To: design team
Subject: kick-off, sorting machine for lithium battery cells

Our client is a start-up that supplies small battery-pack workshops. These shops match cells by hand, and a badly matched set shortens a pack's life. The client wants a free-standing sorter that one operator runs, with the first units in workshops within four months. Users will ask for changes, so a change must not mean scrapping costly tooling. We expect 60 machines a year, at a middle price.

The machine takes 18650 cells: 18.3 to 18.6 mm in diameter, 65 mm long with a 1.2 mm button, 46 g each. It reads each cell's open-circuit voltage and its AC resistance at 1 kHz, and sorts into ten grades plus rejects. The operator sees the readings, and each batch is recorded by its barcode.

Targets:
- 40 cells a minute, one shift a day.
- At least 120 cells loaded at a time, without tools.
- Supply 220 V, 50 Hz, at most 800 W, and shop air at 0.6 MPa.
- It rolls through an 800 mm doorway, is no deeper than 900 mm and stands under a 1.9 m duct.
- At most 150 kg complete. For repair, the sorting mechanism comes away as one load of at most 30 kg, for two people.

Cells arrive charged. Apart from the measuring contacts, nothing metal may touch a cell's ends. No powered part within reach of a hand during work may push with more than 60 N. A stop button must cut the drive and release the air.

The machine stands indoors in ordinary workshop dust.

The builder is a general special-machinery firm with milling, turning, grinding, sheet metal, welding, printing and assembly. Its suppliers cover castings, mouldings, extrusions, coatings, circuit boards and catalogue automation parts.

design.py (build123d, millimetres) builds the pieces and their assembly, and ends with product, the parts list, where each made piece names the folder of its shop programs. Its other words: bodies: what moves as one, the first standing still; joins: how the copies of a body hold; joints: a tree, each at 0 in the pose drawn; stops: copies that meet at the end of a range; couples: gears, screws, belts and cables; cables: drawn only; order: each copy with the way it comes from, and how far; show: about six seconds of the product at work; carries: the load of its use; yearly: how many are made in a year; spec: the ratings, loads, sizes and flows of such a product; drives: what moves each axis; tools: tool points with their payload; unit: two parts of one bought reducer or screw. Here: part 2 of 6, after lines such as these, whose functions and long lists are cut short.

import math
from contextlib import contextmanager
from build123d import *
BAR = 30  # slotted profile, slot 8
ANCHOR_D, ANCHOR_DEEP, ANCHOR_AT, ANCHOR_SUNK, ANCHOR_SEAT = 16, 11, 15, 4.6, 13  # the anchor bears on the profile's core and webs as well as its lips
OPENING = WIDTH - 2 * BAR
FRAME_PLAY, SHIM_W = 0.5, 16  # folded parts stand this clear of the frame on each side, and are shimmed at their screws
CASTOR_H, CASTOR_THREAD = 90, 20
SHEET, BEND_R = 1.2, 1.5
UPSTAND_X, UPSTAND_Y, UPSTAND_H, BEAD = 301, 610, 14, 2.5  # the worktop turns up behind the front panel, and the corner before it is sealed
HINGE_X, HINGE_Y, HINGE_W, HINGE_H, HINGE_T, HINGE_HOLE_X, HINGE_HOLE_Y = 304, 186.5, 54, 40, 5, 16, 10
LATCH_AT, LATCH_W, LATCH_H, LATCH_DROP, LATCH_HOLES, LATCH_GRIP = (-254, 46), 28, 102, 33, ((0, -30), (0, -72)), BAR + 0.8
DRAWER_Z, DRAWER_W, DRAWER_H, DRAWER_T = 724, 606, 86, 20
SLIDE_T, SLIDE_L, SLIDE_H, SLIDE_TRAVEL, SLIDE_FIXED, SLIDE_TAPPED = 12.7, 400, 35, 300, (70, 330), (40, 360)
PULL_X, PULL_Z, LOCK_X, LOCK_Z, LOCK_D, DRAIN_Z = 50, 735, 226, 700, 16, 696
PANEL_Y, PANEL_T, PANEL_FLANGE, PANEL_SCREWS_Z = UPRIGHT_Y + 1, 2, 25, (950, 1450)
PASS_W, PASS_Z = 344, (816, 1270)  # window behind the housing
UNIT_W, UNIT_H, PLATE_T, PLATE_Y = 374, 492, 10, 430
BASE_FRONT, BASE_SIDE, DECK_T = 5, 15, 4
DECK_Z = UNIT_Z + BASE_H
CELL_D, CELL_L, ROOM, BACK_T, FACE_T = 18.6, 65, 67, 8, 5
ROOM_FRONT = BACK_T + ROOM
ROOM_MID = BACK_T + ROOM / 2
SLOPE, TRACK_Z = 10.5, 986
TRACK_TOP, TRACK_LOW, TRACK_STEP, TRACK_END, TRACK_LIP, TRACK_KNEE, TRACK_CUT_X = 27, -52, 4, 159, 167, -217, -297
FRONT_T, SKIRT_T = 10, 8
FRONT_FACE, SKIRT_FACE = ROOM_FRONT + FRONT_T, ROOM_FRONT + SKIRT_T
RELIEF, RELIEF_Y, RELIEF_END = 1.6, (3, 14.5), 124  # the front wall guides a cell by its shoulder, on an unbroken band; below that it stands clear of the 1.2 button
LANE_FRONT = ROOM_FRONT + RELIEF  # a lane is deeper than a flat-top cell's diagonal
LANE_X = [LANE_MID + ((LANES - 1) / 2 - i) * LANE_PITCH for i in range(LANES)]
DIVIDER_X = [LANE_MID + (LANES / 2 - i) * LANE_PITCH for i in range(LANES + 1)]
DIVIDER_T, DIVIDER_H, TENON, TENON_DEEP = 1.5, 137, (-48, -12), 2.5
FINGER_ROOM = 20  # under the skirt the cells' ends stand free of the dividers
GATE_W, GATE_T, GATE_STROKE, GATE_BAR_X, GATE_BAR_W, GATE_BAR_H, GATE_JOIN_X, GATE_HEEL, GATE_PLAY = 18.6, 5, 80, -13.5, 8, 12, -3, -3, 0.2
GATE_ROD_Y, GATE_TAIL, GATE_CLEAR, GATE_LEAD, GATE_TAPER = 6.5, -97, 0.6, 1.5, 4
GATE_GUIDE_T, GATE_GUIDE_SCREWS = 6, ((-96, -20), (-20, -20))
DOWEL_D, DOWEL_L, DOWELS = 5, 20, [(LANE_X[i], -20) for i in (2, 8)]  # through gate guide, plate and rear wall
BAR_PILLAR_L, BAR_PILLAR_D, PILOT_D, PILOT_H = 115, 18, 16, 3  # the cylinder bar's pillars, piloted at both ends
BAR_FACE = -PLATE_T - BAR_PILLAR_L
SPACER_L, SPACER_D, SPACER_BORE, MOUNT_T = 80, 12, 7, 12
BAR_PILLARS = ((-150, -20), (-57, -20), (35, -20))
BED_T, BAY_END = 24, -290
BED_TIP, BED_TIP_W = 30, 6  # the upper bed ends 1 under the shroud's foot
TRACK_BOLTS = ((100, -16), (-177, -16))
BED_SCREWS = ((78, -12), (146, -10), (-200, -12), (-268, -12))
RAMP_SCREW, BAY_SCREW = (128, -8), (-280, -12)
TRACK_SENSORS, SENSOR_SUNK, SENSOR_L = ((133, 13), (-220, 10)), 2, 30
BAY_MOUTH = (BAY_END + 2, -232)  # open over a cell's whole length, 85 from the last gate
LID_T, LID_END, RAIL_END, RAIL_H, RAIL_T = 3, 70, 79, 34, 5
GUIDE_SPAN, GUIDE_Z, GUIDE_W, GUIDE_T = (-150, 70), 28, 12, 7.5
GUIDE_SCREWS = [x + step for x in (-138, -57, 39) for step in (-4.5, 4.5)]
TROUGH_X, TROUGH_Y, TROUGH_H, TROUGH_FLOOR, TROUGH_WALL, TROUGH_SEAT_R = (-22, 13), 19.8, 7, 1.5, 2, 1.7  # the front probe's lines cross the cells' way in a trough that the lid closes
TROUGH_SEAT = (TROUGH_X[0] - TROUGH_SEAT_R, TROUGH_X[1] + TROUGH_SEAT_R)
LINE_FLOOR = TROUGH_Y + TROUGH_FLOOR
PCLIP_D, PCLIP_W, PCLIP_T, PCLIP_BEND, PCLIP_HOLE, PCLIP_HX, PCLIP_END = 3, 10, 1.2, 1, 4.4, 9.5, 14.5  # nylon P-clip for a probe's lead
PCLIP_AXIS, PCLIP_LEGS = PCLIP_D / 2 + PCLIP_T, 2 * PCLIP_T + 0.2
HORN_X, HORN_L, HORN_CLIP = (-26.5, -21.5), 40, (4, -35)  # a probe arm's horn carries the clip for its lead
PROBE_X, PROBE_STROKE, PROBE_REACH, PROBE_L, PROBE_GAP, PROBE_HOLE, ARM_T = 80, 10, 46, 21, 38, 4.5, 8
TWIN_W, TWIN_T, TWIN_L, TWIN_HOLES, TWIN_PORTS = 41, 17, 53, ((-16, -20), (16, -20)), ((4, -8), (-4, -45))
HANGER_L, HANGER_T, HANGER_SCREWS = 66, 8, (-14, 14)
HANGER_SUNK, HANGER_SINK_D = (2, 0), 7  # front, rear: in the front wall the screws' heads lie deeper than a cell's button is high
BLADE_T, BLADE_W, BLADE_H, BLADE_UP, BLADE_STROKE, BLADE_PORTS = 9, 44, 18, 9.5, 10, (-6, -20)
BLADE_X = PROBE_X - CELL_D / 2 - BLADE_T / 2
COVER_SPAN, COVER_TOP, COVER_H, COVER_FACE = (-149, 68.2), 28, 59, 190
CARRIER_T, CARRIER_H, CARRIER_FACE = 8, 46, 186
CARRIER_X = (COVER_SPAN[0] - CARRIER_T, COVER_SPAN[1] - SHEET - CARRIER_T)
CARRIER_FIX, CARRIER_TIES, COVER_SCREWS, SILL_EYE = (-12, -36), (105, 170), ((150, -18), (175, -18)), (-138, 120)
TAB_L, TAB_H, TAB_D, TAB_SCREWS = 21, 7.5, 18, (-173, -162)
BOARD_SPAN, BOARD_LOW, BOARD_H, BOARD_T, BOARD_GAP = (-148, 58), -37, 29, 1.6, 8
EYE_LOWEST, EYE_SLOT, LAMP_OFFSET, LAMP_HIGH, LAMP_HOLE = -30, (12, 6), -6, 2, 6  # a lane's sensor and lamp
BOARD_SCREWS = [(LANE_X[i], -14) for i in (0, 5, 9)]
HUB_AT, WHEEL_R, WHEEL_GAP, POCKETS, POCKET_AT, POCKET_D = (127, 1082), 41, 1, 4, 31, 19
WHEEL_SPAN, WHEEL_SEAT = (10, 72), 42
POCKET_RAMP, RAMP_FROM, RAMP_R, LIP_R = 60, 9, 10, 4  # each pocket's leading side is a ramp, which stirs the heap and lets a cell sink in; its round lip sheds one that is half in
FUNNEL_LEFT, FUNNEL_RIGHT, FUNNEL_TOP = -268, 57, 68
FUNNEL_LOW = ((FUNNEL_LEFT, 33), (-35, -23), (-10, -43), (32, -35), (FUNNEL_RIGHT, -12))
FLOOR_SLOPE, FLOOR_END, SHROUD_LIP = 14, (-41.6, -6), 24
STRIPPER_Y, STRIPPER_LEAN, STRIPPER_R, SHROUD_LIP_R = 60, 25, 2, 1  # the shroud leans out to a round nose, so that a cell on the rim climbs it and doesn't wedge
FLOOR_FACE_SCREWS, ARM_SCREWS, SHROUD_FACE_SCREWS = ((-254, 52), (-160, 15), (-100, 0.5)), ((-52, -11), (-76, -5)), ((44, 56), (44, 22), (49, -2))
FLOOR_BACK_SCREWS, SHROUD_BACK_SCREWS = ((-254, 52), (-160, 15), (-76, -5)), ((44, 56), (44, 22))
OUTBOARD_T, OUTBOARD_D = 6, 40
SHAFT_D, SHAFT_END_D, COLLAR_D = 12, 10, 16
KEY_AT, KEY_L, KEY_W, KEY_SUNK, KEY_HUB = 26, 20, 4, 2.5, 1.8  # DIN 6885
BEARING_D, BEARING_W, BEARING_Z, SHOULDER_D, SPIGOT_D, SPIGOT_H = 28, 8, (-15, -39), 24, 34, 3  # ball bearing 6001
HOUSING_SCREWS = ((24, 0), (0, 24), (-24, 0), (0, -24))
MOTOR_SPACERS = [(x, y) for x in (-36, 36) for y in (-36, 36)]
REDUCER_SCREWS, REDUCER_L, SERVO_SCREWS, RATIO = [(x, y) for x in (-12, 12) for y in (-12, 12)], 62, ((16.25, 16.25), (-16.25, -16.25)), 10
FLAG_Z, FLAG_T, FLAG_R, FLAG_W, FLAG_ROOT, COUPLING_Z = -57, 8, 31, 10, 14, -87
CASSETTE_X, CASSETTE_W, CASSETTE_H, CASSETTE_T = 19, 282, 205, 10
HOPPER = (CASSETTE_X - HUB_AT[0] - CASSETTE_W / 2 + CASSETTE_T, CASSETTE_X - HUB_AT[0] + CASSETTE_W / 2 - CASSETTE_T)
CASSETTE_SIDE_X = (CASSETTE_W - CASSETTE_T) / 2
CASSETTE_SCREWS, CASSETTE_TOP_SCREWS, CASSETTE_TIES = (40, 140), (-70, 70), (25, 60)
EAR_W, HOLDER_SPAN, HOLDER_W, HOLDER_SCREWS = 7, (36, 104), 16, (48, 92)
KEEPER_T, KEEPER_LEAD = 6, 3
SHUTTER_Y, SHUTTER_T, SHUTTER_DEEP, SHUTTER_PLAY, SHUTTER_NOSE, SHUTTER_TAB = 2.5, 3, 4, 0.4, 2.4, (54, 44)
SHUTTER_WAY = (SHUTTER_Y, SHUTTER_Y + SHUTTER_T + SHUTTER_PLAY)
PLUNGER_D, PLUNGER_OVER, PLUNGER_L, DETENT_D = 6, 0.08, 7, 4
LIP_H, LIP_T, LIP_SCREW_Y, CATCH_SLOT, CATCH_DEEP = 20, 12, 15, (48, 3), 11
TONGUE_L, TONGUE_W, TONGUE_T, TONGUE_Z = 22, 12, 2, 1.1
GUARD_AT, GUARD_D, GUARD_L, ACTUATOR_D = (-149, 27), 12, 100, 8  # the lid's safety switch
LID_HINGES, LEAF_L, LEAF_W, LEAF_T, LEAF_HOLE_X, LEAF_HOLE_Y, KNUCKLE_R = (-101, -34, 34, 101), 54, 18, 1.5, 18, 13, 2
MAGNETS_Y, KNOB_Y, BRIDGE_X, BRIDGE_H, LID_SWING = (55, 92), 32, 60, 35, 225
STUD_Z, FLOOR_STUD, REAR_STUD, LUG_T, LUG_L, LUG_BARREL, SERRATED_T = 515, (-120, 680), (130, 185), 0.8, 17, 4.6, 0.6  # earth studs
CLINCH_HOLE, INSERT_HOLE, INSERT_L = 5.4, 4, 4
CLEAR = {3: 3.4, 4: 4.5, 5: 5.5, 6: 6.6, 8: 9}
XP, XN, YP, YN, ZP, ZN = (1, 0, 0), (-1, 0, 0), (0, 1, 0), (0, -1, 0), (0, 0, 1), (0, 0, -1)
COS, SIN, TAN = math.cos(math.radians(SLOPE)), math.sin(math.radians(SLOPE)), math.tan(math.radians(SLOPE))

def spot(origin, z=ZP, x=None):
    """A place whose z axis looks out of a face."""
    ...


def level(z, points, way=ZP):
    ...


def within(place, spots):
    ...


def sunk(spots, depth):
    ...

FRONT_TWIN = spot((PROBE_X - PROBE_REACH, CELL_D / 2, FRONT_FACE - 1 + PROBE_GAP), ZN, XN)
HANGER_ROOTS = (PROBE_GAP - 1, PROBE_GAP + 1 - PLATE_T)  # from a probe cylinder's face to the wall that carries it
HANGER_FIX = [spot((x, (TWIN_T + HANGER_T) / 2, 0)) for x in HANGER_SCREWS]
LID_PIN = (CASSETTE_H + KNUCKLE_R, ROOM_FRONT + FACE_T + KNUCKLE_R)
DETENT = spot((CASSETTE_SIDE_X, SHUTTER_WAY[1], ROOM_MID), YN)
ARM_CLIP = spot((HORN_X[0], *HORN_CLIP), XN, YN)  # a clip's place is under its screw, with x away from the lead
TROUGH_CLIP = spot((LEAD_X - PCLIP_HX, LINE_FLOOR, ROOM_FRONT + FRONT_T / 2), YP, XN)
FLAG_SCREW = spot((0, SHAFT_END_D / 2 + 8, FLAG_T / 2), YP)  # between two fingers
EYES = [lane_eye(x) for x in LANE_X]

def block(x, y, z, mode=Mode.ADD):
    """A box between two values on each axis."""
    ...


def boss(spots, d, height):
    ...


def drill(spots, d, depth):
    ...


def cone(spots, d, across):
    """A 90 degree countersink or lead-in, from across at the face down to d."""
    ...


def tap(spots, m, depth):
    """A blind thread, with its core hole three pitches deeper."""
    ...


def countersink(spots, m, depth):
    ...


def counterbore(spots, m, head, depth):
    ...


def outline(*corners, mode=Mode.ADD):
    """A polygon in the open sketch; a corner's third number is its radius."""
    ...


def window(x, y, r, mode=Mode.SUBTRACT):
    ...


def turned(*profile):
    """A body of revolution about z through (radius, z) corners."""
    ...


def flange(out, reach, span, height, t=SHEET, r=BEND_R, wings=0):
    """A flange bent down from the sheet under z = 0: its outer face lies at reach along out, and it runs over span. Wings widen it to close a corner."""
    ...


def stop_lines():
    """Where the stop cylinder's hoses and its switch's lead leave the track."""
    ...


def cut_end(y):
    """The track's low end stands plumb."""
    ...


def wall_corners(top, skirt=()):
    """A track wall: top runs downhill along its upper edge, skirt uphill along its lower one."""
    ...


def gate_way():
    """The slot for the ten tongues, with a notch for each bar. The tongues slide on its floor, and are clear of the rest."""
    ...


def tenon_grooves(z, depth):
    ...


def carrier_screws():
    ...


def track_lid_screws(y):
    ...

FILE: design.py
def make_front_wall():
    notch = [(TROUGH_SEAT[1], TRACK_TOP), (TROUGH_SEAT[1], TROUGH_Y, TROUGH_SEAT_R), (TROUGH_SEAT[0], TROUGH_Y, TROUGH_SEAT_R), (TROUGH_SEAT[0], TRACK_TOP)]
    (low, band), first, last = RELIEF_Y, DIVIDER_X[0] + DIVIDER_T, DIVIDER_X[-1] - DIVIDER_T
    with BuildPart() as wall:
        with BuildSketch(Plane.XY.offset(ROOM_FRONT)):
            outline(*wall_corners([*notch, cut_end(TRACK_TOP)]))
            gate_way()
            with Locations(*EYES):
                SlotOverall(*EYE_SLOT, rotation=90, mode=Mode.SUBTRACT)  # narrower than a cell's button
        extrude(amount=FRONT_T)
        with BuildSketch(Plane.XY.offset(ROOM_FRONT)):
            outline((BAY_END, TRACK_TOP + 5), (BAY_END, low, 4), (last, low), (last, TRACK_LOW - 5), (first, TRACK_LOW - 5), (first, low), (RELIEF_END, low, 4), (RELIEF_END, band, 4),
                    (BAY_MOUTH[1], band), (BAY_MOUTH[1], TRACK_TOP + 5))
        extrude(amount=RELIEF, mode=Mode.SUBTRACT)
        block((-330, 180), (TRACK_LOW, TRACK_STEP), (SKIRT_FACE, FRONT_FACE), Mode.SUBTRACT)
        tenon_grooves(LANE_FRONT, TENON_DEEP)
        drill(level(SKIRT_FACE, TRACK_BOLTS), CLEAR[8], SKIRT_T)
        drill(level(SKIRT_FACE, [BAY_SCREW]), CLEAR[6], SKIRT_T)
        drill(level(SKIRT_FACE, [RAMP_SCREW]), CLEAR[3], SKIRT_T)
        drill(level(FRONT_FACE, [(PROBE_X, CELL_D / 2)]), PROBE_HOLE, FRONT_T)
        drill(level(FRONT_FACE, TRACK_SENSORS), 5, FRONT_T)  # M5 x 0.5
        drill(level(SKIRT_FACE, BOARD_SCREWS + [(x, TRACK_STEP - TAB_H / 2) for x in TAB_SCREWS]), 3, SKIRT_T)  # M3
        countersink(level(ROOM_FRONT, carrier_screws(), ZN), 3, SKIRT_T)
        heads = within(FRONT_TWIN * Pos(0, 0, HANGER_ROOTS[0] + FRONT_T), HANGER_FIX)
        drill(heads, HANGER_SINK_D, HANGER_SUNK[0])
        countersink(sunk(heads, HANGER_SUNK[0]), 3, FRONT_T - HANGER_SUNK[0])
        drill(track_lid_screws(TRACK_TOP), INSERT_HOLE, INSERT_L + 2)
        drill([TROUGH_CLIP], 4, LINE_FLOOR - GATE_BAR_H)  # M4
    return wall.part


def make_rear_wall():
    """It rises behind the lid as a rail, and has a ledge for the lid's rear edge."""
    top = TRACK_TOP + RAIL_H
    deck = [(x, round((DECK_Z + 0.5 - TRACK_Z - x * SIN) / COS, 1)) for x in (DIVIDER_X[-1] - 3, DIVIDER_X[0] + 1)]
    with BuildPart() as wall:
        with BuildSketch():
            outline(*wall_corners([(RAIL_END, TRACK_TOP, 2), (RAIL_END, top, 6), cut_end(top)], [(deck[0][0], TRACK_LOW, 4), *deck, (deck[1][0], TRACK_LOW, 4)]))
            gate_way()
            window(TROUGH_SEAT, (TROUGH_Y, TRACK_TOP + 2), TROUGH_SEAT_R)
        extrude(amount=BACK_T)
        block((-330, 180), (TRACK_TOP, top), (RAIL_T, BACK_T), Mode.SUBTRACT)
        tenon_grooves(BACK_T, -TENON_DEEP)
        drill(level(BACK_T, TRACK_BOLTS), CLEAR[8], BACK_T)
        drill(level(BACK_T, stop_lines()), 7, BACK_T)
        drill(level(BACK_T, [(PROBE_X, CELL_D / 2)]), PROBE_HOLE, BACK_T)
        drill(level(BACK_T, DOWELS), DOWEL_D, BACK_T)  # H7
        countersink(level(0, BED_SCREWS, ZN), 4, BACK_T)
    return wall.part


def blade_screws():
    return [spot((BLADE_X, BLADE_UP - BLADE_H - BLADE_STROKE - 0.5, ROOM_MID + z), YP) for z in (-8.5, 8.5)]


def make_upper_bed():  # its tip shuts the wheel in
    x, pocket = DIVIDER_X[0] + 1, BLADE_H + BLADE_STROKE - BLADE_UP + 0.5
    with BuildPart() as bed:
        with BuildSketch(Plane.XY.offset(BACK_T)):
            outline((x, -BED_T), (TRACK_END, -BED_T), (TRACK_END, 10, 10), (TRACK_END + BED_TIP_W, 20), (TRACK_END + BED_TIP_W, BED_TIP), (TRACK_END, BED_TIP),
                    (157, 22, 20), (146, 7, 20), (118, 0, 40), (x, 0))
        extrude(amount=ROOM)
        with BuildSketch(Plane((BLADE_X, 0, ROOM_MID), XP, YP)):
            SlotOverall(BLADE_W + 0.4, BLADE_T + 0.4, rotation=90)
        extrude(amount=-pocket, mode=Mode.SUBTRACT)
        drill([spot((BLADE_X, 0, ROOM_MID), YP)], 6.6, BED_T)
        countersink(blade_screws(), 3, BED_T - pocket)
        drill(level(ROOM_FRONT, TRACK_BOLTS[:1]), CLEAR[8], ROOM)
        tap(level(BACK_T, BED_SCREWS[:2], ZN), 4, 14)
        tap(level(ROOM_FRONT, [RAMP_SCREW]), 3, 10)
    return bed.part


def make_lower_bed():  # the reject bay
    x = DIVIDER_X[-1] - 1
    with BuildPart() as bed:
        with BuildSketch(Plane.XY.offset(BACK_T)):
            outline(cut_end(-BED_T), (x, -BED_T), (x, 0), (BAY_END, 0, 9.2), (BAY_END, 22), cut_end(22))
        extrude(amount=ROOM)
        drill(level(ROOM_FRONT, TRACK_BOLTS[1:]), CLEAR[8], ROOM)
        tap(level(BACK_T, BED_SCREWS[2:], ZN), 4, 14)
        tap(level(ROOM_FRONT, [BAY_SCREW]), 6, 14)
    return bed.part


def make_divider():
    def edge(body, tenon):
        return [(body, -0.3), (body, TENON[1] + 0.3), (tenon, TENON[1] + 0.3), (tenon, TENON[0] - 0.3), (body, TENON[0] - 0.3)]

    rear, front, grip = ROOM / 2 - 0.2, 0.2 - ROOM / 2 - RELIEF, FINGER_ROOM - ROOM / 2
    with BuildPart() as divider:
        with BuildSketch():
            outline(*edge(rear, rear + TENON_DEEP - 0.1), (rear, 3 - DIVIDER_H), (rear - 3, -DIVIDER_H), (grip + 3, -DIVIDER_H), (grip, 3 - DIVIDER_H),
                    (grip, TRACK_LOW - 6, 8), (front, TRACK_LOW), *reversed(edge(front, front - TENON_DEEP + 0.1)))
        extrude(amount=DIVIDER_T / 2, both=True)
    return divider.part


def make_gate():  # an open gate's heel stands before the dividers, and is tapered on both sides to find its way back
    x, low, high, tail = GATE_W / 2, GATE_BAR_X - GATE_BAR_W / 2, GATE_BAR_X + GATE_BAR_W / 2, GATE_TAIL
    taper = [(-x, GATE_HEEL + GATE_TAPER), (GATE_LEAD - x, GATE_HEEL)]
    with BuildPart() as gate:
        with BuildSketch(Plane.XZ):
            outline(*taper, *[(-a, z) for a, z in reversed(taper)], (x, SKIRT_FACE, 1), (-x, SKIRT_FACE, 1))
        extrude(amount=GATE_T)
        with BuildSketch(Plane.YZ):  # the heel's lead-in to the rear wall's slot
            outline((-GATE_T, GATE_HEEL), (GATE_LEAD - GATE_T, GATE_HEEL), (-GATE_T, GATE_HEEL + GATE_LEAD))
        extrude(amount=x, both=True, mode=Mode.SUBTRACT)
        with BuildSketch(Plane.XZ.offset(-0.5)):
            outline((low, tail), (high, tail), (high, GATE_HEEL, 3.2), (GATE_JOIN_X, GATE_HEEL, GATE_LEAD), (GATE_JOIN_X, BACK_T - 1, 1), (low, BACK_T - 1, 1))
        extrude(amount=0.5 - GATE_BAR_H)
        with BuildSketch(Plane.XZ):
            outline(*taper, (GATE_JOIN_X, GATE_HEEL, GATE_LEAD), (GATE_JOIN_X, BACK_T - 1, 1), (-x, BACK_T - 1))
        extrude(amount=-0.5)
        tap([spot((GATE_BAR_X, GATE_ROD_Y, tail), ZN)], 4, 12)
    return gate.part


def make_gate_guide():  # it carries each gate's bar through the whole stroke
    half = (GATE_BAR_W + GATE_PLAY) / 2
    with BuildPart() as guide:
        with BuildSketch(Plane.XY.offset(-PLATE_T)):
            window((BAR_PILLARS[0][0] - 14, BAR_PILLARS[-1][0] + 14), (-35, GATE_BAR_H - 2), 3, Mode.ADD)
        extrude(amount=-GATE_GUIDE_T)
        for x in LANE_X:
            block((x + GATE_BAR_X - half, x + GATE_BAR_X + half), (0.5 - GATE_PLAY / 2, GATE_BAR_H), (-PLATE_T - GATE_GUIDE_T, -PLATE_T), Mode.SUBTRACT)
        drill(level(-PLATE_T, BAR_PILLARS), BAR_PILLAR_D + 1, GATE_GUIDE_T)
        drill(level(-PLATE_T, GATE_GUIDE_SCREWS), CLEAR[4], GATE_GUIDE_T)
        drill(level(-PLATE_T, DOWELS), DOWEL_D, GATE_GUIDE_T)  # H7
    return guide.part


def make_bar_pillar():
    r, pilot, end = BAR_PILLAR_D / 2, (PILOT_D - SHAFT_PLAY) / 2, PILOT_H - 0.5
    half = [(r, 0), (pilot, 0), (pilot, 0.5 - end), (pilot - 0.5, -end), (0, -end)]
    with BuildPart() as pillar:
        turned(*half, *[(a, BAR_PILLAR_L - z) for a, z in reversed(half)])
        tap([spot((0, 0, -end), ZN), spot((0, 0, BAR_PILLAR_L + end))], 6, 18)
    return pillar.part


def make_cylinder_bar():
    with BuildPart() as bar:
        with BuildSketch(Plane.XY.offset(BAR_FACE)):
            window((LANE_X[-1] + GATE_BAR_X - 11, LANE_X[0] + GATE_BAR_X + 13), (-32, GATE_ROD_Y + 11), 3, Mode.ADD)
        extrude(amount=-MOUNT_T)
        drill(level(BAR_FACE, [(x + GATE_BAR_X, GATE_ROD_Y) for x in LANE_X]), 12, MOUNT_T)  # M12 x 1.25, ISO 6432 nose
        drill(level(BAR_FACE, BAR_PILLARS), CLEAR[6], MOUNT_T)
        drill(level(BAR_FACE, BAR_PILLARS), PILOT_D, PILOT_H)
    return bar.part


def make_spacer():
    r, bore = SPACER_D / 2, SPACER_BORE / 2
    with BuildPart() as spacer:
        turned((bore, 0), (r - 0.5, 0), (r, 0.5), (r, SPACER_L - 0.5), (r - 0.5, SPACER_L), (bore, SPACER_L))
    return spacer.part


def make_stop_blade():
    with BuildPart() as blade:
        with BuildSketch():
            SlotOverall(BLADE_W, BLADE_T)
        extrude(amount=BLADE_H)
        counterbore([spot((0, 0, BLADE_H))], 3, 8, BLADE_H)
    return blade.part


def make_probe_arm():
    half = [(-PROBE_REACH - 7, -6, 2), (HORN_X[0] - 4, -6, 8), (HORN_X[0], -8), (TWIN_W / 2, -8, 2)]
    with BuildPart() as arm:
        with BuildSketch():
            outline(*half, *[(x, -y, *rest) for x, y, *rest in reversed(half)])
        extrude(amount=ARM_T)
        block(HORN_X, (-8, 8), (-HORN_L, 0))
        counterbore(level(ARM_T, [(x, 0) for x in (-15, 15)]), 3, 3.5, ARM_T)
        drill([spot((-PROBE_REACH, 0, ARM_T)), ARM_CLIP], 4, ARM_T)  # M4
    return arm.part


def make_probe_hanger():  # one pair of threads for the front cylinder, one for the rear
    with BuildPart() as hanger:
        block((-TWIN_W / 2, TWIN_W / 2), (TWIN_T / 2, TWIN_T / 2 + HANGER_T), (-HANGER_L, 0))
        tap(HANGER_FIX, 3, 9)
        drill([spot((x, TWIN_T / 2 + HANGER_T, z - root), YP) for x, z in TWIN_HOLES for root in HANGER_ROOTS], 3, HANGER_T)  # M3
    return hanger.part


def make_carrier_end():
    with BuildPart() as end:
        block((0, CARRIER_T), (-CARRIER_H, 0), (SKIRT_FACE, CARRIER_FACE))
        tap(level(SKIRT_FACE, [(CARRIER_T / 2, y) for y in CARRIER_FIX], ZN), 3, 10)
        drill([spot((0, CARRIER_T / 2 - CARRIER_H, z), XN) for z in CARRIER_TIES], CLEAR[3], CARRIER_T)
        drill([spot((0, y, z), XN) for z, y in COVER_SCREWS], 3, CARRIER_T)  # M3
    return end.part


def make_carrier_sill():
    x = (CARRIER_X[0] + CARRIER_T, CARRIER_X[1])
    with BuildPart() as sill:
        block(x, (-CARRIER_H, CARRIER_T - CARRIER_H), (SKIRT_FACE, CARRIER_FACE))
        tap([spot((a, CARRIER_T / 2 - CARRIER_H, z), way) for a, way in zip(x, (XN, XP)) for z in CARRIER_TIES], 3, 10)
        drill([spot((SILL_EYE[0], -CARRIER_H, SILL_EYE[1]), YN)], 12, CARRIER_T)
        drill([spot((a + LAMP_OFFSET, -CARRIER_H, SKIRT_FACE + BOARD_GAP - LAMP_HIGH), YN) for a in LANE_X], LAMP_HOLE, CARRIER_T)  # each lamp lights the deck before its lane
    return sill.part


def make_carrier_stop():
    with BuildPart() as stop:
        block((CARRIER_X[0] - TAB_L, CARRIER_X[0]), (TRACK_STEP - TAB_H, TRACK_STEP), (SKIRT_FACE, SKIRT_FACE + TAB_D))
        drill(level(SKIRT_FACE + TAB_D, [(x, TRACK_STEP - TAB_H / 2) for x in TAB_SCREWS]), CLEAR[3], TAB_D)
    return stop.part


def make_gate_cover():
    bend, (left, right) = BEND_R + SHEET, COVER_SPAN
    x, front = (left + bend, right - bend), bend - COVER_FACE
    with BuildPart() as cover:
        block(x, (front, -FRONT_FACE - 0.5), (-SHEET, 0))
        flange(YN, COVER_FACE, x, COVER_H, wings=bend)
        flange(XN, -left, (front, -FRONT_FACE - 12), COVER_H)
        flange(XP, right, (front, -142), COVER_H)
        drill([spot((left, -z, y - COVER_TOP), XN) for z, y in COVER_SCREWS], CLEAR[3], SHEET)
        drill([spot((right, -z, y - COVER_TOP), XP) for z, y in COVER_SCREWS], CLEAR[3], SHEET)
    return cover.part


def make_track_lid():
    """The guard over the gates: with its three screws out it lifts off, guides and all."""
    top, rear = TRACK_TOP + LID_T, RAIL_T + 0.3
    end, (low, high) = cut_end(top)[0], BAY_MOUTH
    with BuildPart() as lid:
        with BuildSketch(Plane.XZ.offset(-TRACK_TOP)):
            outline((end, rear, 1), (low, rear, 1), (low, LANE_FRONT, 4), (high, LANE_FRONT, 4), (high, rear, 1), (LID_END, rear, 1), (LID_END, FRONT_FACE, 1), (end, FRONT_FACE, 1))
        extrude(amount=-LID_T)
        drill([spot((x, top, GUIDE_Z), YP) for x in GUIDE_SCREWS], CLEAR[3], LID_T)
        countersink(track_lid_screws(top), 3, LID_T)
    return lid.part


def cell_guide(start, end):
    """A rail under the lid that keeps the cells down, with a lead-in at its uphill end."""
    with BuildPart() as guide:
        with BuildSketch(Plane.XY.offset(GUIDE_Z)):
            outline((start, TRACK_TOP - GUIDE_T), (end - 5, TRACK_TOP - GUIDE_T), (end, TRACK_TOP - 3), (end, TRACK_TOP), (start, TRACK_TOP))
        extrude(amount=GUIDE_W / 2, both=True)
        drill([spot((x, TRACK_TOP, GUIDE_Z), YP) for x in GUIDE_SCREWS if start < x < end], 3, GUIDE_T)  # M3
    return guide.part


def make_entry_guide():
    return cell_guide(TROUGH_X[1] + 1, GUIDE_SPAN[1])


def make_upper_guide():
    return cell_guide(GUIDE_SPAN[0], TROUGH_X[0] - 1)


def make_line_trough():  # it lies in both walls, a little higher than the guides
    with BuildPart() as trough:
        block(TROUGH_X, (TROUGH_Y, TROUGH_Y + TROUGH_H), (0, FRONT_FACE))
        block((TROUGH_X[0] + TROUGH_WALL, TROUGH_X[1] - TROUGH_WALL), (LINE_FLOOR, TRACK_TOP), (0, FRONT_FACE), Mode.SUBTRACT)
        drill([TROUGH_CLIP], CLEAR[4], TROUGH_FLOOR)
    return trough.part


def board_holes():
    """The board lies face down: its x runs downhill from its middle."""
    return [(sum(BOARD_SPAN) / 2 - x, y - BOARD_LOW) for x, y in BOARD_SCREWS]


def make_lane_board():
    with BuildPart() as board:
        with BuildSketch():
            Rectangle(BOARD_SPAN[1] - BOARD_SPAN[0], BOARD_H, align=(Align.CENTER, Align.MIN))
        extrude(amount=BOARD_T)
        drill(level(BOARD_T, board_holes()), 3.2, BOARD_T)
        drill(level(BOARD_T, [(sum(BOARD_SPAN) / 2 - x + s * 1.9, y - BOARD_LOW) for x, y in EYES for s in (-1, 1)]), 2.5, BOARD_T)  # for the sensors' clips
    return board.part


# Feeder
def floor_height(x):
    return FLOOR_END[1] + (FLOOR_END[0] - x) * math.tan(math.radians(FLOOR_SLOPE))


def from_hub(x, y):
    """A place of the track, seen from the wheel's axis."""
    return x * COS - y * SIN - HUB_AT[0], TRACK_Z + x * SIN + y * COS - HUB_AT[1]


def apron_edge(x):
    """A line square to the track, from the funnel's lower edge down to the track's walls. The apron shuts the wheel in"""
    (x0, y0), (x1, y1) = FUNNEL_LOW[:2]
    (a, b), fall = from_hub(x, TRACK_TOP + 1), (y1 - y0) / (x1 - x0)
    rise = (y0 + fall * (a - x0) - b) / (COS + fall * SIN)
    return [(a - rise * SIN, b + rise * COS, 9.2), (a, b)]


def make_funnel_back():
    with BuildPart() as back:
        with BuildSketch():
            outline((FUNNEL_LEFT, FUNNEL_TOP), FUNNEL_LOW[0], (*FUNNEL_LOW[1], 30), (*FUNNEL_LOW[2], 20), *FUNNEL_LOW[3:], (FUNNEL_RIGHT, FUNNEL_TOP))
        extrude(amount=BACK_T)
        drill([spot((0, 0, BACK_T))], COLLAR_D + 1, BACK_T)
        drill(level(BACK_T, FLOOR_BACK_SCREWS + SHROUD_BACK_SCREWS), CLEAR[4], BACK_T)
    return back.part


def make_funnel_face():
    with BuildPart() as face:
        with BuildSketch():
            outline((FUNNEL_LEFT, FUNNEL_TOP), FUNNEL_LOW[0], *apron_edge(LID_END + 1), from_hub(TRACK_END, TRACK_TOP + 1), *FUNNEL_LOW[3:], (FUNNEL_RIGHT, FUNNEL_TOP))
        extrude(amount=FACE_T)
        drill([spot((0, 0, FACE_T))], 13, FACE_T)
        drill(level(FACE_T, FLOOR_FACE_SCREWS + ARM_SCREWS + SHROUD_FACE_SCREWS), CLEAR[4], FACE_T)
    return face.part

def make_funnel_floor():
    with BuildPart() as floor:
        with BuildSketch():
            outline((FUNNEL_LEFT, FUNNEL_TOP), FUNNEL_LOW[0], *apron_edge(LID_END + 1), *reversed(apron_edge(RAIL_END)), FUNNEL_LOW[1],
                    (FUNNEL_LOW[1][0], floor_height(FUNNEL_LOW[1][0])), (HOPPER[0], floor_height(HOPPER[0]), 10), (HOPPER[0], FUNNEL_TOP))
            Circle(WHEEL_R + WHEEL_GAP, mode=Mode.SUBTRACT)
        extrude(amount=ROOM)
        tap(level(ROOM, FLOOR_FACE_SCREWS + ARM_SCREWS) + level(0, FLOOR_BACK_SCREWS, ZN), 4, 14)
    return floor.part


def make_wheel_shroud():
    with BuildPart() as shroud:
        with BuildSketch() as plan:
            outline((HOPPER[1], FUNNEL_TOP), (HOPPER[1], STRIPPER_Y, 9.2), (HOPPER[1] - STRIPPER_Y * math.tan(math.radians(STRIPPER_LEAN)), 0), (SHROUD_LIP, 0), (SHROUD_LIP, FUNNEL_LOW[3][1] - 1.5), *FUNNEL_LOW[3:], (FUNNEL_RIGHT, FUNNEL_TOP))
            Circle(WHEEL_R + WHEEL_GAP, mode=Mode.SUBTRACT)
            fillet(plan.vertices().sort_by(Axis.X)[0], STRIPPER_R)
            fillet(plan.vertices().sort_by_distance((SHROUD_LIP, -POCKET_AT, 0))[0], SHROUD_LIP_R)
        extrude(amount=ROOM)
        tap(level(ROOM, SHROUD_FACE_SCREWS) + level(0, SHROUD_BACK_SCREWS, ZN), 4, 14)
    return shroud.part


def make_outboard_arm():
    with BuildPart() as arm:
        with BuildSketch() as plan:
            Circle(OUTBOARD_D / 2)
            outline((4, -10), (-8, -36, 12), (-36, -22, 30), (-84, -10, 4), (-81, 3, 4), (-30, -10, 12), (-12, 6))
            fillet([v for v in plan.vertices() if abs(math.hypot(v.X, v.Y) - OUTBOARD_D / 2) < 0.01 and v.X < OUTBOARD_D / 2 - 1], 4)
        extrude(amount=OUTBOARD_T)
        drill([spot((0, 0, OUTBOARD_T))], 12, OUTBOARD_T)  # H7, for the bush
        cone([spot((0, 0, OUTBOARD_T))], 12, 12.8)
        drill(level(OUTBOARD_T, ARM_SCREWS), CLEAR[4], OUTBOARD_T)
    return arm.part


def make_feed_wheel():
    r, rise = POCKET_D / 2, math.tan(math.radians(POCKET_RAMP))
    with BuildPart() as wheel:
        with BuildSketch(Plane.XY.offset(WHEEL_SPAN[0])) as plan:
            Circle(WHEEL_R)
            with PolarLocations(POCKET_AT, POCKETS):
                Circle(r, mode=Mode.SUBTRACT)
                outline((0, r), (-RAMP_FROM, 0), (r, -(RAMP_FROM + r) * rise), (2 * r, r), mode=Mode.SUBTRACT)
            for corner, radius in (((WHEEL_R, r), LIP_R), ((WHEEL_R, -2 * r), RAMP_R), ((POCKET_AT - 2, -r), RAMP_R)):
                fillet([plan.vertices().sort_by_distance((place * Pos(*corner)).position)[0] for place in PolarLocations(0, POCKETS).local_locations], radius)
        extrude(amount=WHEEL_SPAN[1] - WHEEL_SPAN[0])
        drill([spot((0, 0, WHEEL_SPAN[1]))], 24, WHEEL_SPAN[1] - WHEEL_SEAT)
        drill([spot((0, 0, WHEEL_SEAT))], SHAFT_D, WHEEL_SEAT - WHEEL_SPAN[0])  # H7
        cone([spot((0, 0, WHEEL_SPAN[0]), ZN)], SHAFT_D, SHAFT_D + 1.2)
        block((0, SHAFT_D / 2 + KEY_HUB), (-KEY_W / 2, KEY_W / 2), (WHEEL_SPAN[0], WHEEL_SEAT), Mode.SUBTRACT)  # keyway DIN 6885
    return wheel.part


SHAFT_SPAN, CLIP_GROOVE = (-72, 87), (11.5, 1.1)  # groove DIN 471
REAR_CLIP_Z = BEARING_Z[1] - 0.1  # end room for the widths of bearings and sleeve
SHAFT_STEPS = (BEARING_Z[1] - 6, WHEEL_SEAT + 5)
SHAFT_PLAY, SEAT_OVER = 0.04, 0.005  # the bearings' seat is k5


def make_wheel_shaft():
    end, seat, wheel, collar, groove = (SHAFT_END_D - SHAFT_PLAY) / 2, (SHAFT_D + SEAT_OVER) / 2, (SHAFT_D - SHAFT_PLAY) / 2, COLLAR_D / 2, CLIP_GROOVE[0] / 2
    (tail, nose), (low, high), back = SHAFT_SPAN, SHAFT_STEPS, BEARING_Z[0] + BEARING_W
    with BuildPart() as shaft:
        turned((0, tail), (end - 0.5, tail), (end, tail + 0.5), (end, low), (seat - 0.5, low), (seat, low + 0.5),
               (seat, REAR_CLIP_Z - CLIP_GROOVE[1]), (groove, REAR_CLIP_Z - CLIP_GROOVE[1]), (groove, REAR_CLIP_Z), (seat, REAR_CLIP_Z),
               (seat, back), (collar, back), (collar, WHEEL_SPAN[0]), (wheel, WHEEL_SPAN[0]),
               (wheel, WHEEL_SEAT), (groove, WHEEL_SEAT), (groove, WHEEL_SEAT + CLIP_GROOVE[1]), (wheel, WHEEL_SEAT + CLIP_GROOVE[1]),
               (wheel, high - 0.5), (wheel - 0.5, high), (end, high), (end, nose - 0.5), (end - 0.5, nose), (0, nose))
        with BuildSketch(Plane((SHAFT_D / 2, 0, KEY_AT), ZP, XP)):
            SlotOverall(KEY_L, KEY_W)  # keyway DIN 6885
        extrude(amount=-KEY_SUNK, mode=Mode.SUBTRACT)
    return shaft.part


HOUSING_FLANGE, HOUSING_BODY, HOUSING_END = (60, 8), 38, -44


def make_bearing_housing():
    bore, spigot, mouth, flange_back = BEARING_D / 2, (SPIGOT_D - SHAFT_PLAY) / 2, SPIGOT_H - PLATE_T, -PLATE_T - HOUSING_FLANGE[1]
    with BuildPart() as housing:
        turned((bore + 0.5, mouth), (spigot - 0.5, mouth), (spigot, mouth - 0.5), (spigot, -PLATE_T), (HOUSING_FLANGE[0] / 2, -PLATE_T), (HOUSING_FLANGE[0] / 2, flange_back),
               (HOUSING_BODY / 2, flange_back), (HOUSING_BODY / 2, HOUSING_END + 1), (HOUSING_BODY / 2 - 1, HOUSING_END), (SHOULDER_D / 2, HOUSING_END), (SHOULDER_D / 2, BEARING_Z[1]), (bore, BEARING_Z[1]), (bore, mouth - 0.5))
        drill(level(-PLATE_T, HOUSING_SCREWS), CLEAR[4], HOUSING_FLANGE[1])
    return housing.part


SLEEVE_D, SLEEVE_BORE, SLEEVE_L, SLEEVE_LEAD = COLLAR_D, SHAFT_D + 0.2, BEARING_Z[0] - BEARING_Z[1] - BEARING_W, 0.3


def make_bearing_sleeve():  # between the inner rings: the rear bearing is pressed up to it
    r, bore = SLEEVE_D / 2, SLEEVE_BORE / 2
    with BuildPart() as sleeve:
        turned((bore, 0), (r, 0), (r, SLEEVE_L), (bore, SLEEVE_L))
        chamfer(sleeve.edges().filter_by(GeomType.CIRCLE), SLEEVE_LEAD)
    return sleeve.part


def make_home_flag():  # a finger for each pocket, so that every rest position is home
    with BuildPart() as flag:
        with BuildSketch() as plan:
            with PolarLocations(FLAG_R / 2, POCKETS, start_angle=180 / POCKETS):
                RectangleRounded(FLAG_R + FLAG_W, FLAG_W, 2)
            fillet(plan.vertices().sort_by_distance((0, 0, 0))[:POCKETS], FLAG_ROOT)
        extrude(amount=FLAG_T)
        drill([spot((0, 0, FLAG_T))], SHAFT_END_D, FLAG_T)  # H7
        cone([spot((0, 0, FLAG_T))], SHAFT_END_D, SHAFT_END_D + 1)
        drill([FLAG_SCREW], 4, 12)  # M4
    return flag.part


def make_motor_plate():
    with BuildPart() as plate:
        with BuildSketch():
            RectangleRounded(92, 92, 10)
        extrude(amount=-MOUNT_T)
        drill([spot((0, 0, 0))], 26, MOUNT_T)  # the reducer's pilot
        cone([spot((0, 0, -MOUNT_T), ZN)], 26, 27)
        drill(level(0, REDUCER_SCREWS), CLEAR[4], MOUNT_T)
        drill(level(0, MOTOR_SPACERS), CLEAR[6], MOUNT_T)
        drill([spot((0, FLAG_R, 0))], 8, MOUNT_T)  # M8 x 1
    return plate.part


# Cassette
def cassette_back_screws():
    return [(s * CASSETTE_SIDE_X, y) for s in (-1, 1) for y in CASSETTE_SCREWS] + [(x, CASSETTE_H - CASSETTE_T / 2) for x in CASSETTE_TOP_SCREWS]


def make_cassette_back():
    x, (low, high) = CASSETTE_W / 2, HOLDER_SPAN
    half = [(x, 0), (x, low, 4), (x + EAR_W, low + 7), (x + EAR_W, high - 7), (x, high, 4), (x, CASSETTE_H)]
    with BuildPart() as back:
        with BuildSketch():
            outline(*half, *[(-a, *rest) for a, *rest in reversed(half)])
        extrude(amount=BACK_T)
        block((-x, x), SHUTTER_WAY, (BACK_T - SHUTTER_DEEP, BACK_T), Mode.SUBTRACT)
        countersink(level(0, cassette_back_screws(), ZN), 3, BACK_T)
    return back.part


def cassette_side(s):
    """The left one has a groove for the shutter's nose; the right one ends above the shutter, and carries its detent."""
    outer, inner = s * CASSETTE_W / 2, s * (CASSETTE_W / 2 - CASSETTE_T)
    with BuildPart() as side:
        block((inner, outer), (0, CASSETTE_H), (BACK_T, ROOM_FRONT))
        if s < 0:
            block((inner, inner - SHUTTER_DEEP), SHUTTER_WAY, (BACK_T, ROOM_FRONT), Mode.SUBTRACT)
        else:
            block((inner, outer), (0, SHUTTER_WAY[1]), (BACK_T, ROOM_FRONT), Mode.SUBTRACT)
            drill([DETENT], PLUNGER_D, PLUNGER_L)
        tap(level(ROOM_FRONT, [(s * CASSETTE_SIDE_X, LIP_SCREW_Y)]), 4, 15)
        tap(level(BACK_T, [(s * CASSETTE_SIDE_X, y) for y in CASSETTE_SCREWS], ZN), 3, 10)
        countersink([spot((outer, CASSETTE_H - CASSETTE_T / 2, z), (s, 0, 0)) for z in CASSETTE_TIES], 3, CASSETTE_T)
        tap(level(ROOM_FRONT, [(s * CASSETTE_SIDE_X, y) for y in MAGNETS_Y]), 5, 10)
    return side.part


def make_cassette_left():
    return cassette_side(-1)


def make_cassette_right():
    return cassette_side(1)


def leaf_screws():
    return [x + s * LEAF_HOLE_X for x in LID_HINGES for s in (-1, 1)]


def make_cassette_top():
    x, low = CASSETTE_W / 2 - CASSETTE_T, CASSETTE_H - CASSETTE_T
    with BuildPart() as top:
        block((-x, x), (low, CASSETTE_H), (BACK_T, ROOM_FRONT))
        tap(level(BACK_T, [(a, low + CASSETTE_T / 2) for a in CASSETTE_TOP_SCREWS], ZN), 3, 10)
        tap([spot((s * x, low + CASSETTE_T / 2, z), (s, 0, 0)) for s in (-1, 1) for z in CASSETTE_TIES], 3, 8)
        drill([spot((a, CASSETTE_H, LID_PIN[1] - LEAF_HOLE_Y), YP) for a in leaf_screws()], 3, CASSETTE_T)  # M3
        countersink([spot((s * BRIDGE_X, low, ROOM_MID), YN) for s in (-1, 1)], 5, CASSETTE_T)
    return top.part


def lip_screws():
    return level(LIP_T, [(s * CASSETTE_SIDE_X, LIP_SCREW_Y) for s in (-1, 1)])


def make_cassette_lip():  # it carries the shutter's front edge and takes the knob's tongue
    x = CASSETTE_W / 2
    with BuildPart() as lip:
        block((-x, x), (0, LIP_H), (0, LIP_T))
        block((-x, x), SHUTTER_WAY, (0, SHUTTER_DEEP), Mode.SUBTRACT)
        with BuildSketch(Plane((0, LIP_H, FACE_T + TONGUE_Z + TONGUE_T / 2), XP, YP)):
            SlotOverall(*CATCH_SLOT)
        extrude(amount=-CATCH_DEEP, mode=Mode.SUBTRACT)
        drill(lip_screws(), CLEAR[4], LIP_T)
    return lip.part


def lid_magnets():
    return [(s * CASSETTE_SIDE_X, y) for s in (-1, 1) for y in MAGNETS_Y]


def make_cassette_lid():
    x, low, top, (ear_x, ear_y) = CASSETTE_W / 2, LIP_H + 0.5, CASSETTE_H - 1, (GUARD_AT[0] - 7, GUARD_AT[1] + 7)
    with BuildPart() as lid:
        with BuildSketch():
            outline((ear_x, low, 5), (x, low, 2), (x, top, 2), (-x, top, 2), (-x, ear_y, 4), (ear_x, ear_y, 5))
        extrude(amount=FACE_T)
        drill(level(FACE_T, [(x, LID_PIN[0] - LEAF_HOLE_Y) for x in leaf_screws()]), INSERT_HOLE, FACE_T)
        drill(level(0, lid_magnets(), ZN), 6.1, 3)
        drill(level(0, [GUARD_AT], ZN), ACTUATOR_D + 0.1, 3)
        drill([spot((0, KNOB_Y, FACE_T))], INSERT_HOLE, INSERT_L)  # blind, so that no metal faces the cells
    return lid.part


def make_shutter():  # the cassette's floor; it is drawn to the right, across the cells' axes, and opens the funnel's shallow end first. At work it lies in the drawer
    nose, end, y = CASSETTE_T - CASSETTE_W / 2 - SHUTTER_DEEP + SHUTTER_PLAY, CASSETTE_W / 2, ROOM / 2 + SHUTTER_DEEP - SHUTTER_PLAY
    tab_end, tab = end + SHUTTER_TAB[0], SHUTTER_TAB[1] / 2
    half = [(nose, y, 3), (end, y, 3), (end, tab, 6), (tab_end, tab, 15)]
    with BuildPart() as shutter:
        with BuildSketch():
            outline(*half, *[(a, -b, r) for a, b, r in reversed(half)])
        extrude(amount=SHUTTER_T)
        with BuildSketch(Plane.XZ):
            outline((nose, SHUTTER_T), (nose, SHUTTER_T - SHUTTER_NOSE), (nose + SHUTTER_NOSE, SHUTTER_T))
        extrude(amount=y, both=True, mode=Mode.SUBTRACT)
        drill([Pos(CASSETTE_SIDE_X, 0, SHUTTER_T)], DETENT_D, SHUTTER_T)
        drill([Pos(tab_end - 19, 0, SHUTTER_T)], 24, SHUTTER_T)  # for a finger
    return shutter.part


def make_cassette_holder():
    x, y = HOLDER_W / 2, (HOLDER_SPAN[1] - HOLDER_SPAN[0]) / 2
    with BuildPart() as holder:
        block((-x, x), (-y, y), (0, BACK_T + 0.3))
        block((x - 4, x), (-y, y), (0, BACK_T + 8))
        drill(level(BACK_T + 0.3, [(-2, a - sum(HOLDER_SPAN) / 2) for a in HOLDER_SCREWS]), CLEAR[4], BACK_T + 0.3)
    return holder.part


def make_cassette_keeper():
    x, y = HOLDER_W / 2, (HOLDER_SPAN[1] - HOLDER_SPAN[0]) / 2 - 3
    with BuildPart() as keeper:
        with BuildSketch():
            window((-x - EAR_W + 0.5, x - 4), (-y, y), 2, Mode.ADD)
        extrude(amount=KEEPER_T)
        with BuildSketch(Plane.YZ):  # lead-in for the cassette's ear, at both ends since left and right are alike
            for s in (-1, 1):
                outline((s * y, 0), (s * y, KEEPER_LEAD), (s * (y - KEEPER_LEAD), 0))
        extrude(amount=HOLDER_W, both=True, mode=Mode.SUBTRACT)
        drill(level(KEEPER_T, [(-2, a - sum(HOLDER_SPAN) / 2) for a in HOLDER_SCREWS]), CLEAR[4], KEEPER_T)
    return keeper.part


# Standard parts
CAP_HEAD = {3: 5.5, 4: 7, 5: 8.5, 6: 10, 8: 13}
BUTTON_HEAD = {3: 5.7, 4: 7.6, 5: 9.5, 6: 10.5}
CAP_KEY, FLAT_KEY = {3: 2.5, 4: 3, 5: 4, 6: 5, 8: 6}, {3: 2, 4: 2.5, 5: 3, 6: 4}
NUT_SIZE = {3: (5.5, 2.4), 4: (7, 3.2), 5: (8, 4.7)}


def hexagon(z, across, height, mode=Mode.ADD):
    with BuildSketch(Plane.XY.offset(z)) as section:
        RegularPolygon(across / 2, 6, major_radius=False)
    extrude(section.sketch, amount=height, mode=mode)


def shank(m, length):
    return [(0, -length), (0.38 * m, -length), (m / 2, 0.12 * m - length)]


def make_cap_screw(m, length):
    r = CAP_HEAD[m] / 2
    with BuildPart() as screw:
        turned(*shank(m, length), (m / 2, 0), (r, 0), (r, 0.9 * m), (r - 0.1 * m, m), (0, m))
        hexagon(m, CAP_KEY[m], -0.55 * m, Mode.SUBTRACT)
    return screw.part


def make_button_screw(m, length):
    r, k = BUTTON_HEAD[m] / 2, 0.55 * m
    with BuildPart() as screw:
        turned(*shank(m, length), (m / 2, 0), (r, 0), (r, 0.15 * k), (0.8 * r, 0.6 * k), (0.42 * r, k), (0, k))
        hexagon(k, FLAT_KEY[m], -0.6 * k, Mode.SUBTRACT)
    return screw.part


def make_flat_screw(m, length):
    with BuildPart() as screw:
        turned(*shank(m, length), (m / 2, -0.62 * m), (1.12 * m, 0), (0, 0))
        hexagon(0, FLAT_KEY[m], -0.4 * m, Mode.SUBTRACT)
    return screw.part


def make_tapping_screw(d, length):
    with BuildPart() as screw:
        turned((0, -length), (0.1 * d, -length), (d / 2, 0.8 * d - length), (d / 2, 0), (0.95 * d, 0), (0.95 * d, 0.48 * d), (0.62 * d, 0.83 * d), (0, 0.83 * d))
        with PolarLocations(0, 2, angular_range=180):
            block((-d / 2, d / 2), (-0.1 * d, 0.1 * d), (0.4 * d, d), Mode.SUBTRACT)
    return screw.part


def make_set_screw(m, length):
    with BuildPart() as screw:
        turned(*shank(m, length), (m / 2, 0), (0, 0))
        hexagon(0, m / 2, -m / 2, Mode.SUBTRACT)
    return screw.part


def make_nut(m, height=None):
    with BuildPart() as nut:
        hexagon(0, NUT_SIZE[m][0], height or NUT_SIZE[m][1])
        drill([spot((0, 0, m))], m, m)
    return nut.part


def make_lock_nut_m4():
    with BuildPart() as nut:
        hexagon(0, *NUT_SIZE[4])
        boss([Pos()], 6.6, 5)
        drill([spot((0, 0, 5))], 4, 5)
    return nut.part


def make_clinch_nut():
    with BuildPart() as nut:
        turned((2, -0.9), (CLINCH_HOLE / 2, -0.9), (CLINCH_HOLE / 2, 0), (3.95, 0), (3.95, 2), (2, 2))
    return nut.part


def make_insert():
    with BuildPart() as insert:
        turned((1.5, -INSERT_L), (INSERT_HOLE / 2, -INSERT_L), (INSERT_HOLE / 2, 0), (1.5, 0))
    return insert.part


def make_edge_trim():
    with BuildPart() as trim:
        with BuildSketch(Plane.YZ):
            window((-2, PANEL_T + 2), (-7, 2), 1.5, Mode.ADD)
            with Locations((0, 0)):
                Rectangle(PANEL_T, 7, align=(Align.MIN, Align.MAX), mode=Mode.SUBTRACT)
        extrude(amount=PASS_W / 2 - 10, both=True)
    return trim.part


def make_ring(bore, d, height):
    with BuildPart() as ring:
        turned((bore / 2, 0), (d / 2, 0), (d / 2, height), (bore / 2, height))
    return ring.part


def make_shim():
    """Its slot opens toward -x."""
    with BuildPart() as shim:
        with BuildSketch():
            RectangleRounded(SHIM_W, SHIM_W, 2)
            with Locations((-SHIM_W / 2, 0)):
                SlotCenterToCenter(SHIM_W, CLEAR[5], mode=Mode.SUBTRACT)
        extrude(amount=FRAME_PLAY)
    return shim.part


def make_sealant_bead():
    with BuildPart() as bead:
        with BuildSketch(Plane.YZ):
            outline((0, 0), (0, BEAD), (-BEAD, 0))
        extrude(amount=OPENING / 2, both=True)
    return bead.part


def make_lead_clip():
    """Its screw stands on the origin, and the lead runs along y."""
    r, b, upper = (PCLIP_D + PCLIP_T) / 2, PCLIP_BEND + PCLIP_T / 2, PCLIP_LEGS - PCLIP_T / 2
    fall = math.degrees(math.asin((PCLIP_AXIS - upper - b) / (r + b)))
    knee = (r + b) * math.cos(math.radians(fall)) - PCLIP_HX
    end = PCLIP_END - PCLIP_HX
    with BuildPart() as band:
        with BuildLine(Plane.XZ) as path:
            Line((end, PCLIP_T / 2), (-PCLIP_HX, PCLIP_T / 2))
            CenterArc((-PCLIP_HX, PCLIP_AXIS), r, -90, -270 - fall)
            CenterArc((knee, upper + b), b, 180 - fall, 90 + fall)
            Line((knee, upper), (end, upper))
        with BuildSketch(Plane((end, 0, PCLIP_T / 2), YP, XN)):
            Rectangle(PCLIP_W, PCLIP_T)
        sweep(path=path.line)
        drill([Pos(0, 0, PCLIP_LEGS)], PCLIP_HOLE, PCLIP_LEGS)
        fillet(band.edges().filter_by(Axis.Z).group_by(Axis.X)[-1], 0.4 * PCLIP_W)
    return band.part


def make_slotted_screw():
    with BuildPart() as screw:
        turned(*shank(6, 20), (3, 0), (10, 0), (10, 3), (9, 4), (0, 4))
        block((-10, 10), (-1, 1), (2, 4), Mode.SUBTRACT)
    return screw.part


def make_magnet(d):
    with BuildPart() as magnet:
        boss([Pos()], d, 3)
    return magnet.part


def make_dowel():
    with BuildPart() as pin:
        boss([Pos()], DOWEL_D, DOWEL_L)
        chamfer(pin.edges().filter_by(GeomType.CIRCLE), 0.5)
    return pin.part


def make_ball_plunger():
    with BuildPart() as plunger:
        boss([Pos(0, 0, -PLUNGER_L)], PLUNGER_D + PLUNGER_OVER, PLUNGER_L)
        with Locations((0, 0, -1)):
            Sphere(2.5)
    return plunger.part


def make_threaded_magnet():
    with BuildPart() as magnet:
        turned((0, -8), (2.5, -8), (2.5, 0), (0, 0))
        block((-3, 3), (-0.4, 0.4), (-0.8, 0), Mode.SUBTRACT)
    return magnet.part


def make_serrated_washer(m):
    with BuildPart() as washer:
        with BuildSketch():
            Circle(m)
            Circle(m / 2 + 0.15, mode=Mode.SUBTRACT)
            with PolarLocations(m, 10):
                Rectangle(0.48 * m, 0.6, mode=Mode.SUBTRACT)
        extrude(amount=SERRATED_T)
    return washer.part


def make_earth_lug():
    with BuildPart() as lug:
        boss([Pos()], 9, LUG_T)
        block((0, 10), (-2, 2), (0, LUG_T))
        boss([spot((8, 0, LUG_BARREL / 2 + 0.2), XP)], LUG_BARREL, LUG_L - 8)
        drill([spot((LUG_L, 0, LUG_BARREL / 2 + 0.2), XP)], 3.1, 6)
        drill([spot((0, 0, LUG_T))], 5.3, LUG_T)
    return lug.part


def make_grommet(hole, panel, bore):
    r = hole / 2
    with BuildPart() as grommet:
        turned((bore / 2, 2), (r + 2, 2, 1), (r + 2, 0), (r, 0), (r, -panel), (r + 0.7, -panel), (r - 0.3, -panel - 2), (bore / 2, -panel - 2))
    return grommet.part


BOOT_WALL, BOOT_GRIP, BOOT_MOUTH, ROCKER_BOOT, INLET_BOOT = 1.2, 0.7, 3, (-6, -36), (-6, -42)


def boot(size, r, span, wires):
    """A cap that is stretched over a unit's back and covers its tabs, drawn at its free size; wires: (x, y, diameter)."""
    with BuildPart() as cap:
        with BuildSketch(Plane.XY.offset(span[0])):
            RectangleRounded(size[0] + 2 * BOOT_WALL, size[1] + 2 * BOOT_WALL, r + BOOT_WALL)
        extrude(amount=span[1] - span[0])
        with BuildSketch(Plane.XY.offset(span[0])):
            RectangleRounded(size[0] - 2 * BOOT_GRIP, size[1] - 2 * BOOT_GRIP, r)
        extrude(amount=span[1] - span[0] + BOOT_WALL, mode=Mode.SUBTRACT)
        with BuildSketch(Plane.XY.offset(span[0])):  # the mouth starts it on the unit
            RectangleRounded(*size, r)
        extrude(amount=-BOOT_MOUTH, mode=Mode.SUBTRACT)
        for x, y, d in wires:
            drill([spot((x, y, span[1]), ZN)], d + 0.2, BOOT_WALL)
    return cap.part


def make_rocker_boot():
    return boot((LIT_CUT_L - 0.3, LIT_CUT_W - 0.3), 0.1, ROCKER_BOOT, [(x, 0, 6) for x, _ in LIT_TABS[::2]])


def make_inlet_boot():
    return boot((IEC_CUT_W - 0.4, IEC_CUT_H - 0.4), IEC_CUT_R + 0.3, INLET_BOOT, [(0, IEC_SWITCH_Y, 6), (0, IEC_INLET_Y + 2, 3)])


def make_gland():
    with BuildPart() as gland:
        turned((0, -BASE_SIDE), (6, -BASE_SIDE), (6, 5.5), (8.3, 5.5), (8.3, 17), (6, 22), (0, 22))
        hexagon(0, 15, 3.5)
        drill([spot((0, 0, 22))], 7, 22 + BASE_SIDE)
    return gland.part


def make_cell():
    r = CELL_D / 2
    with BuildPart() as cell:
        turned((0, 0), (r - 0.4, 0), (r, 0.5), (r, CELL_L - 1.7), (r - 0.4, CELL_L - 1.2), (3.3, CELL_L - 1.2), (3.3, CELL_L), (0, CELL_L))
    return cell.part


# Bought fittings
def make_anchor():
    """It sits in the rail's bore; its screw lies in the rail's slot and draws on a nut in the crossing one."""
    axis = BAR / 2 - ANCHOR_SUNK
    with BuildPart() as anchor:
        boss([spot((BAR / 2 - ANCHOR_DEEP, 0, ANCHOR_AT), XP)], ANCHOR_D - 0.1, ANCHOR_DEEP - 0.2)
        drill([Pos(axis, 0, BAR)], 5.3, BAR)
        drill([Pos(axis, 0, BAR)], 8.6, BAR - ANCHOR_SEAT)
    return anchor.part


def make_castor():
    with BuildPart() as castor:
        boss([Pos()], 8, 15)
        boss([Pos(0, 0, -10)], 56, 10)
        with BuildSketch(Plane.YZ):
            outline((-30, -10), (30, -10), (58, -52, 8), (58, -78, 10), (22, -78, 6), (16, -62), (-30, -62, 4))
        extrude(amount=19, both=True)
        boss([spot((-12, 40, 25 - CASTOR_H), XP)], 50, 24)  # wheel
        boss([Pos(0, -8, -CASTOR_H)], 44, 12)  # levelling pad
        boss([Pos(0, -8, -CASTOR_H)], 14, 30)
    return castor.part


def hinge_leaf(s, knuckles, pin):
    with BuildPart() as leaf:
        with BuildSketch():
            outline((s * (HINGE_T + 0.3), -HINGE_H / 2), (s * HINGE_W / 2, -HINGE_H / 2, 4), (s * HINGE_W / 2, HINGE_H / 2, 4), (s * (HINGE_T + 0.3), HINGE_H / 2))
        extrude(amount=HINGE_T)
        for low, high in knuckles:
            boss([spot((0, low, HINGE_T), YP)], 2 * HINGE_T - 0.4, high - low)
            block((0, s * (HINGE_T + 1)), (low, high), (0.5, HINGE_T))
        (boss if pin else drill)([spot((0, HINGE_H / 2 * (-1 if pin else 1), HINGE_T), YP)], 4 if pin else 4.1, HINGE_H)
        countersink(level(HINGE_T, [(s * HINGE_HOLE_X, t * HINGE_HOLE_Y) for t in (-1, 1)]), 5, HINGE_T)
    return leaf.part


def make_post_leaf():
    return hinge_leaf(1, ((-20, -8.1), (8.1, 20)), True)


def make_door_leaf():
    return hinge_leaf(-1, ((-8, 8),), False)


def make_latch_case():
    with BuildPart() as case:
        with BuildSketch():
            window((-LATCH_W / 2, LATCH_W / 2), (-LATCH_DROP - LATCH_H / 2, LATCH_H / 2 - LATCH_DROP), 3, Mode.ADD)
        extrude(amount=6)
        boss([Pos(0, 0, -29)], 20, 29)
        drill([spot((0, 0, 6))], 10.1, 35)
        drill(level(0, LATCH_HOLES, ZN), 4, 5.5)
    return case.part


def make_latch_lever():
    with BuildPart() as lever:
        with BuildSketch(Plane.XY.offset(6.1)):
            with Locations((0, -LATCH_DROP)):
                SlotOverall(86, 17, rotation=90)
        extrude(amount=4)
        boss([Pos(0, 0, -LATCH_GRIP)], 10, LATCH_GRIP + 7)
        block((-3.5, 3.5), (-3.5, 3.5), (-LATCH_GRIP - 3, -LATCH_GRIP))
        boss([Pos(0, -54, 10)], 11, 1)
    return lever.part


def make_cam(reach, width):
    """A lock's tongue, on the square of its spindle."""
    with BuildPart() as cam:
        with BuildSketch():
            Circle(7.5)
            window((0, reach), (-width / 2, width / 2), 3, Mode.ADD)
            Rectangle(7, 7, mode=Mode.SUBTRACT)
        extrude(amount=3)
    return cam.part


LOCK_GRIP = DRAWER_T + BAR / 2 - 2.5  # the tongue drops into the rail's slot


def make_lock_barrel():
    with BuildPart() as barrel:
        turned((5.05, 0.1 - LOCK_GRIP), (LOCK_D / 2, 0.1 - LOCK_GRIP), (LOCK_D / 2, 0), (10, 0), (10, 2), (9, 3), (5.05, 3))
    return barrel.part


def make_lock_knob():
    with BuildPart() as knob:
        turned((0, -LOCK_GRIP), (5, -LOCK_GRIP), (5, 3.1), (8, 3.1), (8, 14, 3), (0, 14))
        block((-3.5, 3.5), (-3.5, 3.5), (-LOCK_GRIP - 3, -LOCK_GRIP))
    return knob.part


def make_lock_nut():
    with BuildPart() as nut:
        hexagon(0, 19, 3)
        drill([spot((0, 0, 3))], LOCK_D, 3)
    return nut.part


def make_pull_post():
    with BuildPart() as post:
        block((-6.5, 6.5), (-14, 14), (0, 30))
        fillet(post.edges().filter_by(Axis.X).group_by(Axis.Z)[-1], 7)
        drill([spot((0, 0, 0), ZN)], 5, 12)
    return post.part


def make_pull_bar():
    with BuildPart() as bar:
        with BuildSketch(Plane.YZ):
            with Locations((0, 22)):
                SlotOverall(25, 12)
            with Locations((0, 42)):
                Circle(15.5, mode=Mode.SUBTRACT)  # flute along its face
        extrude(amount=PULL_X - 6.5, both=True)
    return bar.part


def slide_rail(web, lips, height, lug):
    with BuildPart() as rail:
        block((2, SLIDE_L), (-height / 2, height / 2), web)
        for s in (-1, 1):
            block((2, SLIDE_L), (s * height / 2, s * (height / 2 - 1.5)), lips)
            block(lug[0], (s * 8, s * 12), lug[1])
    return rail.part
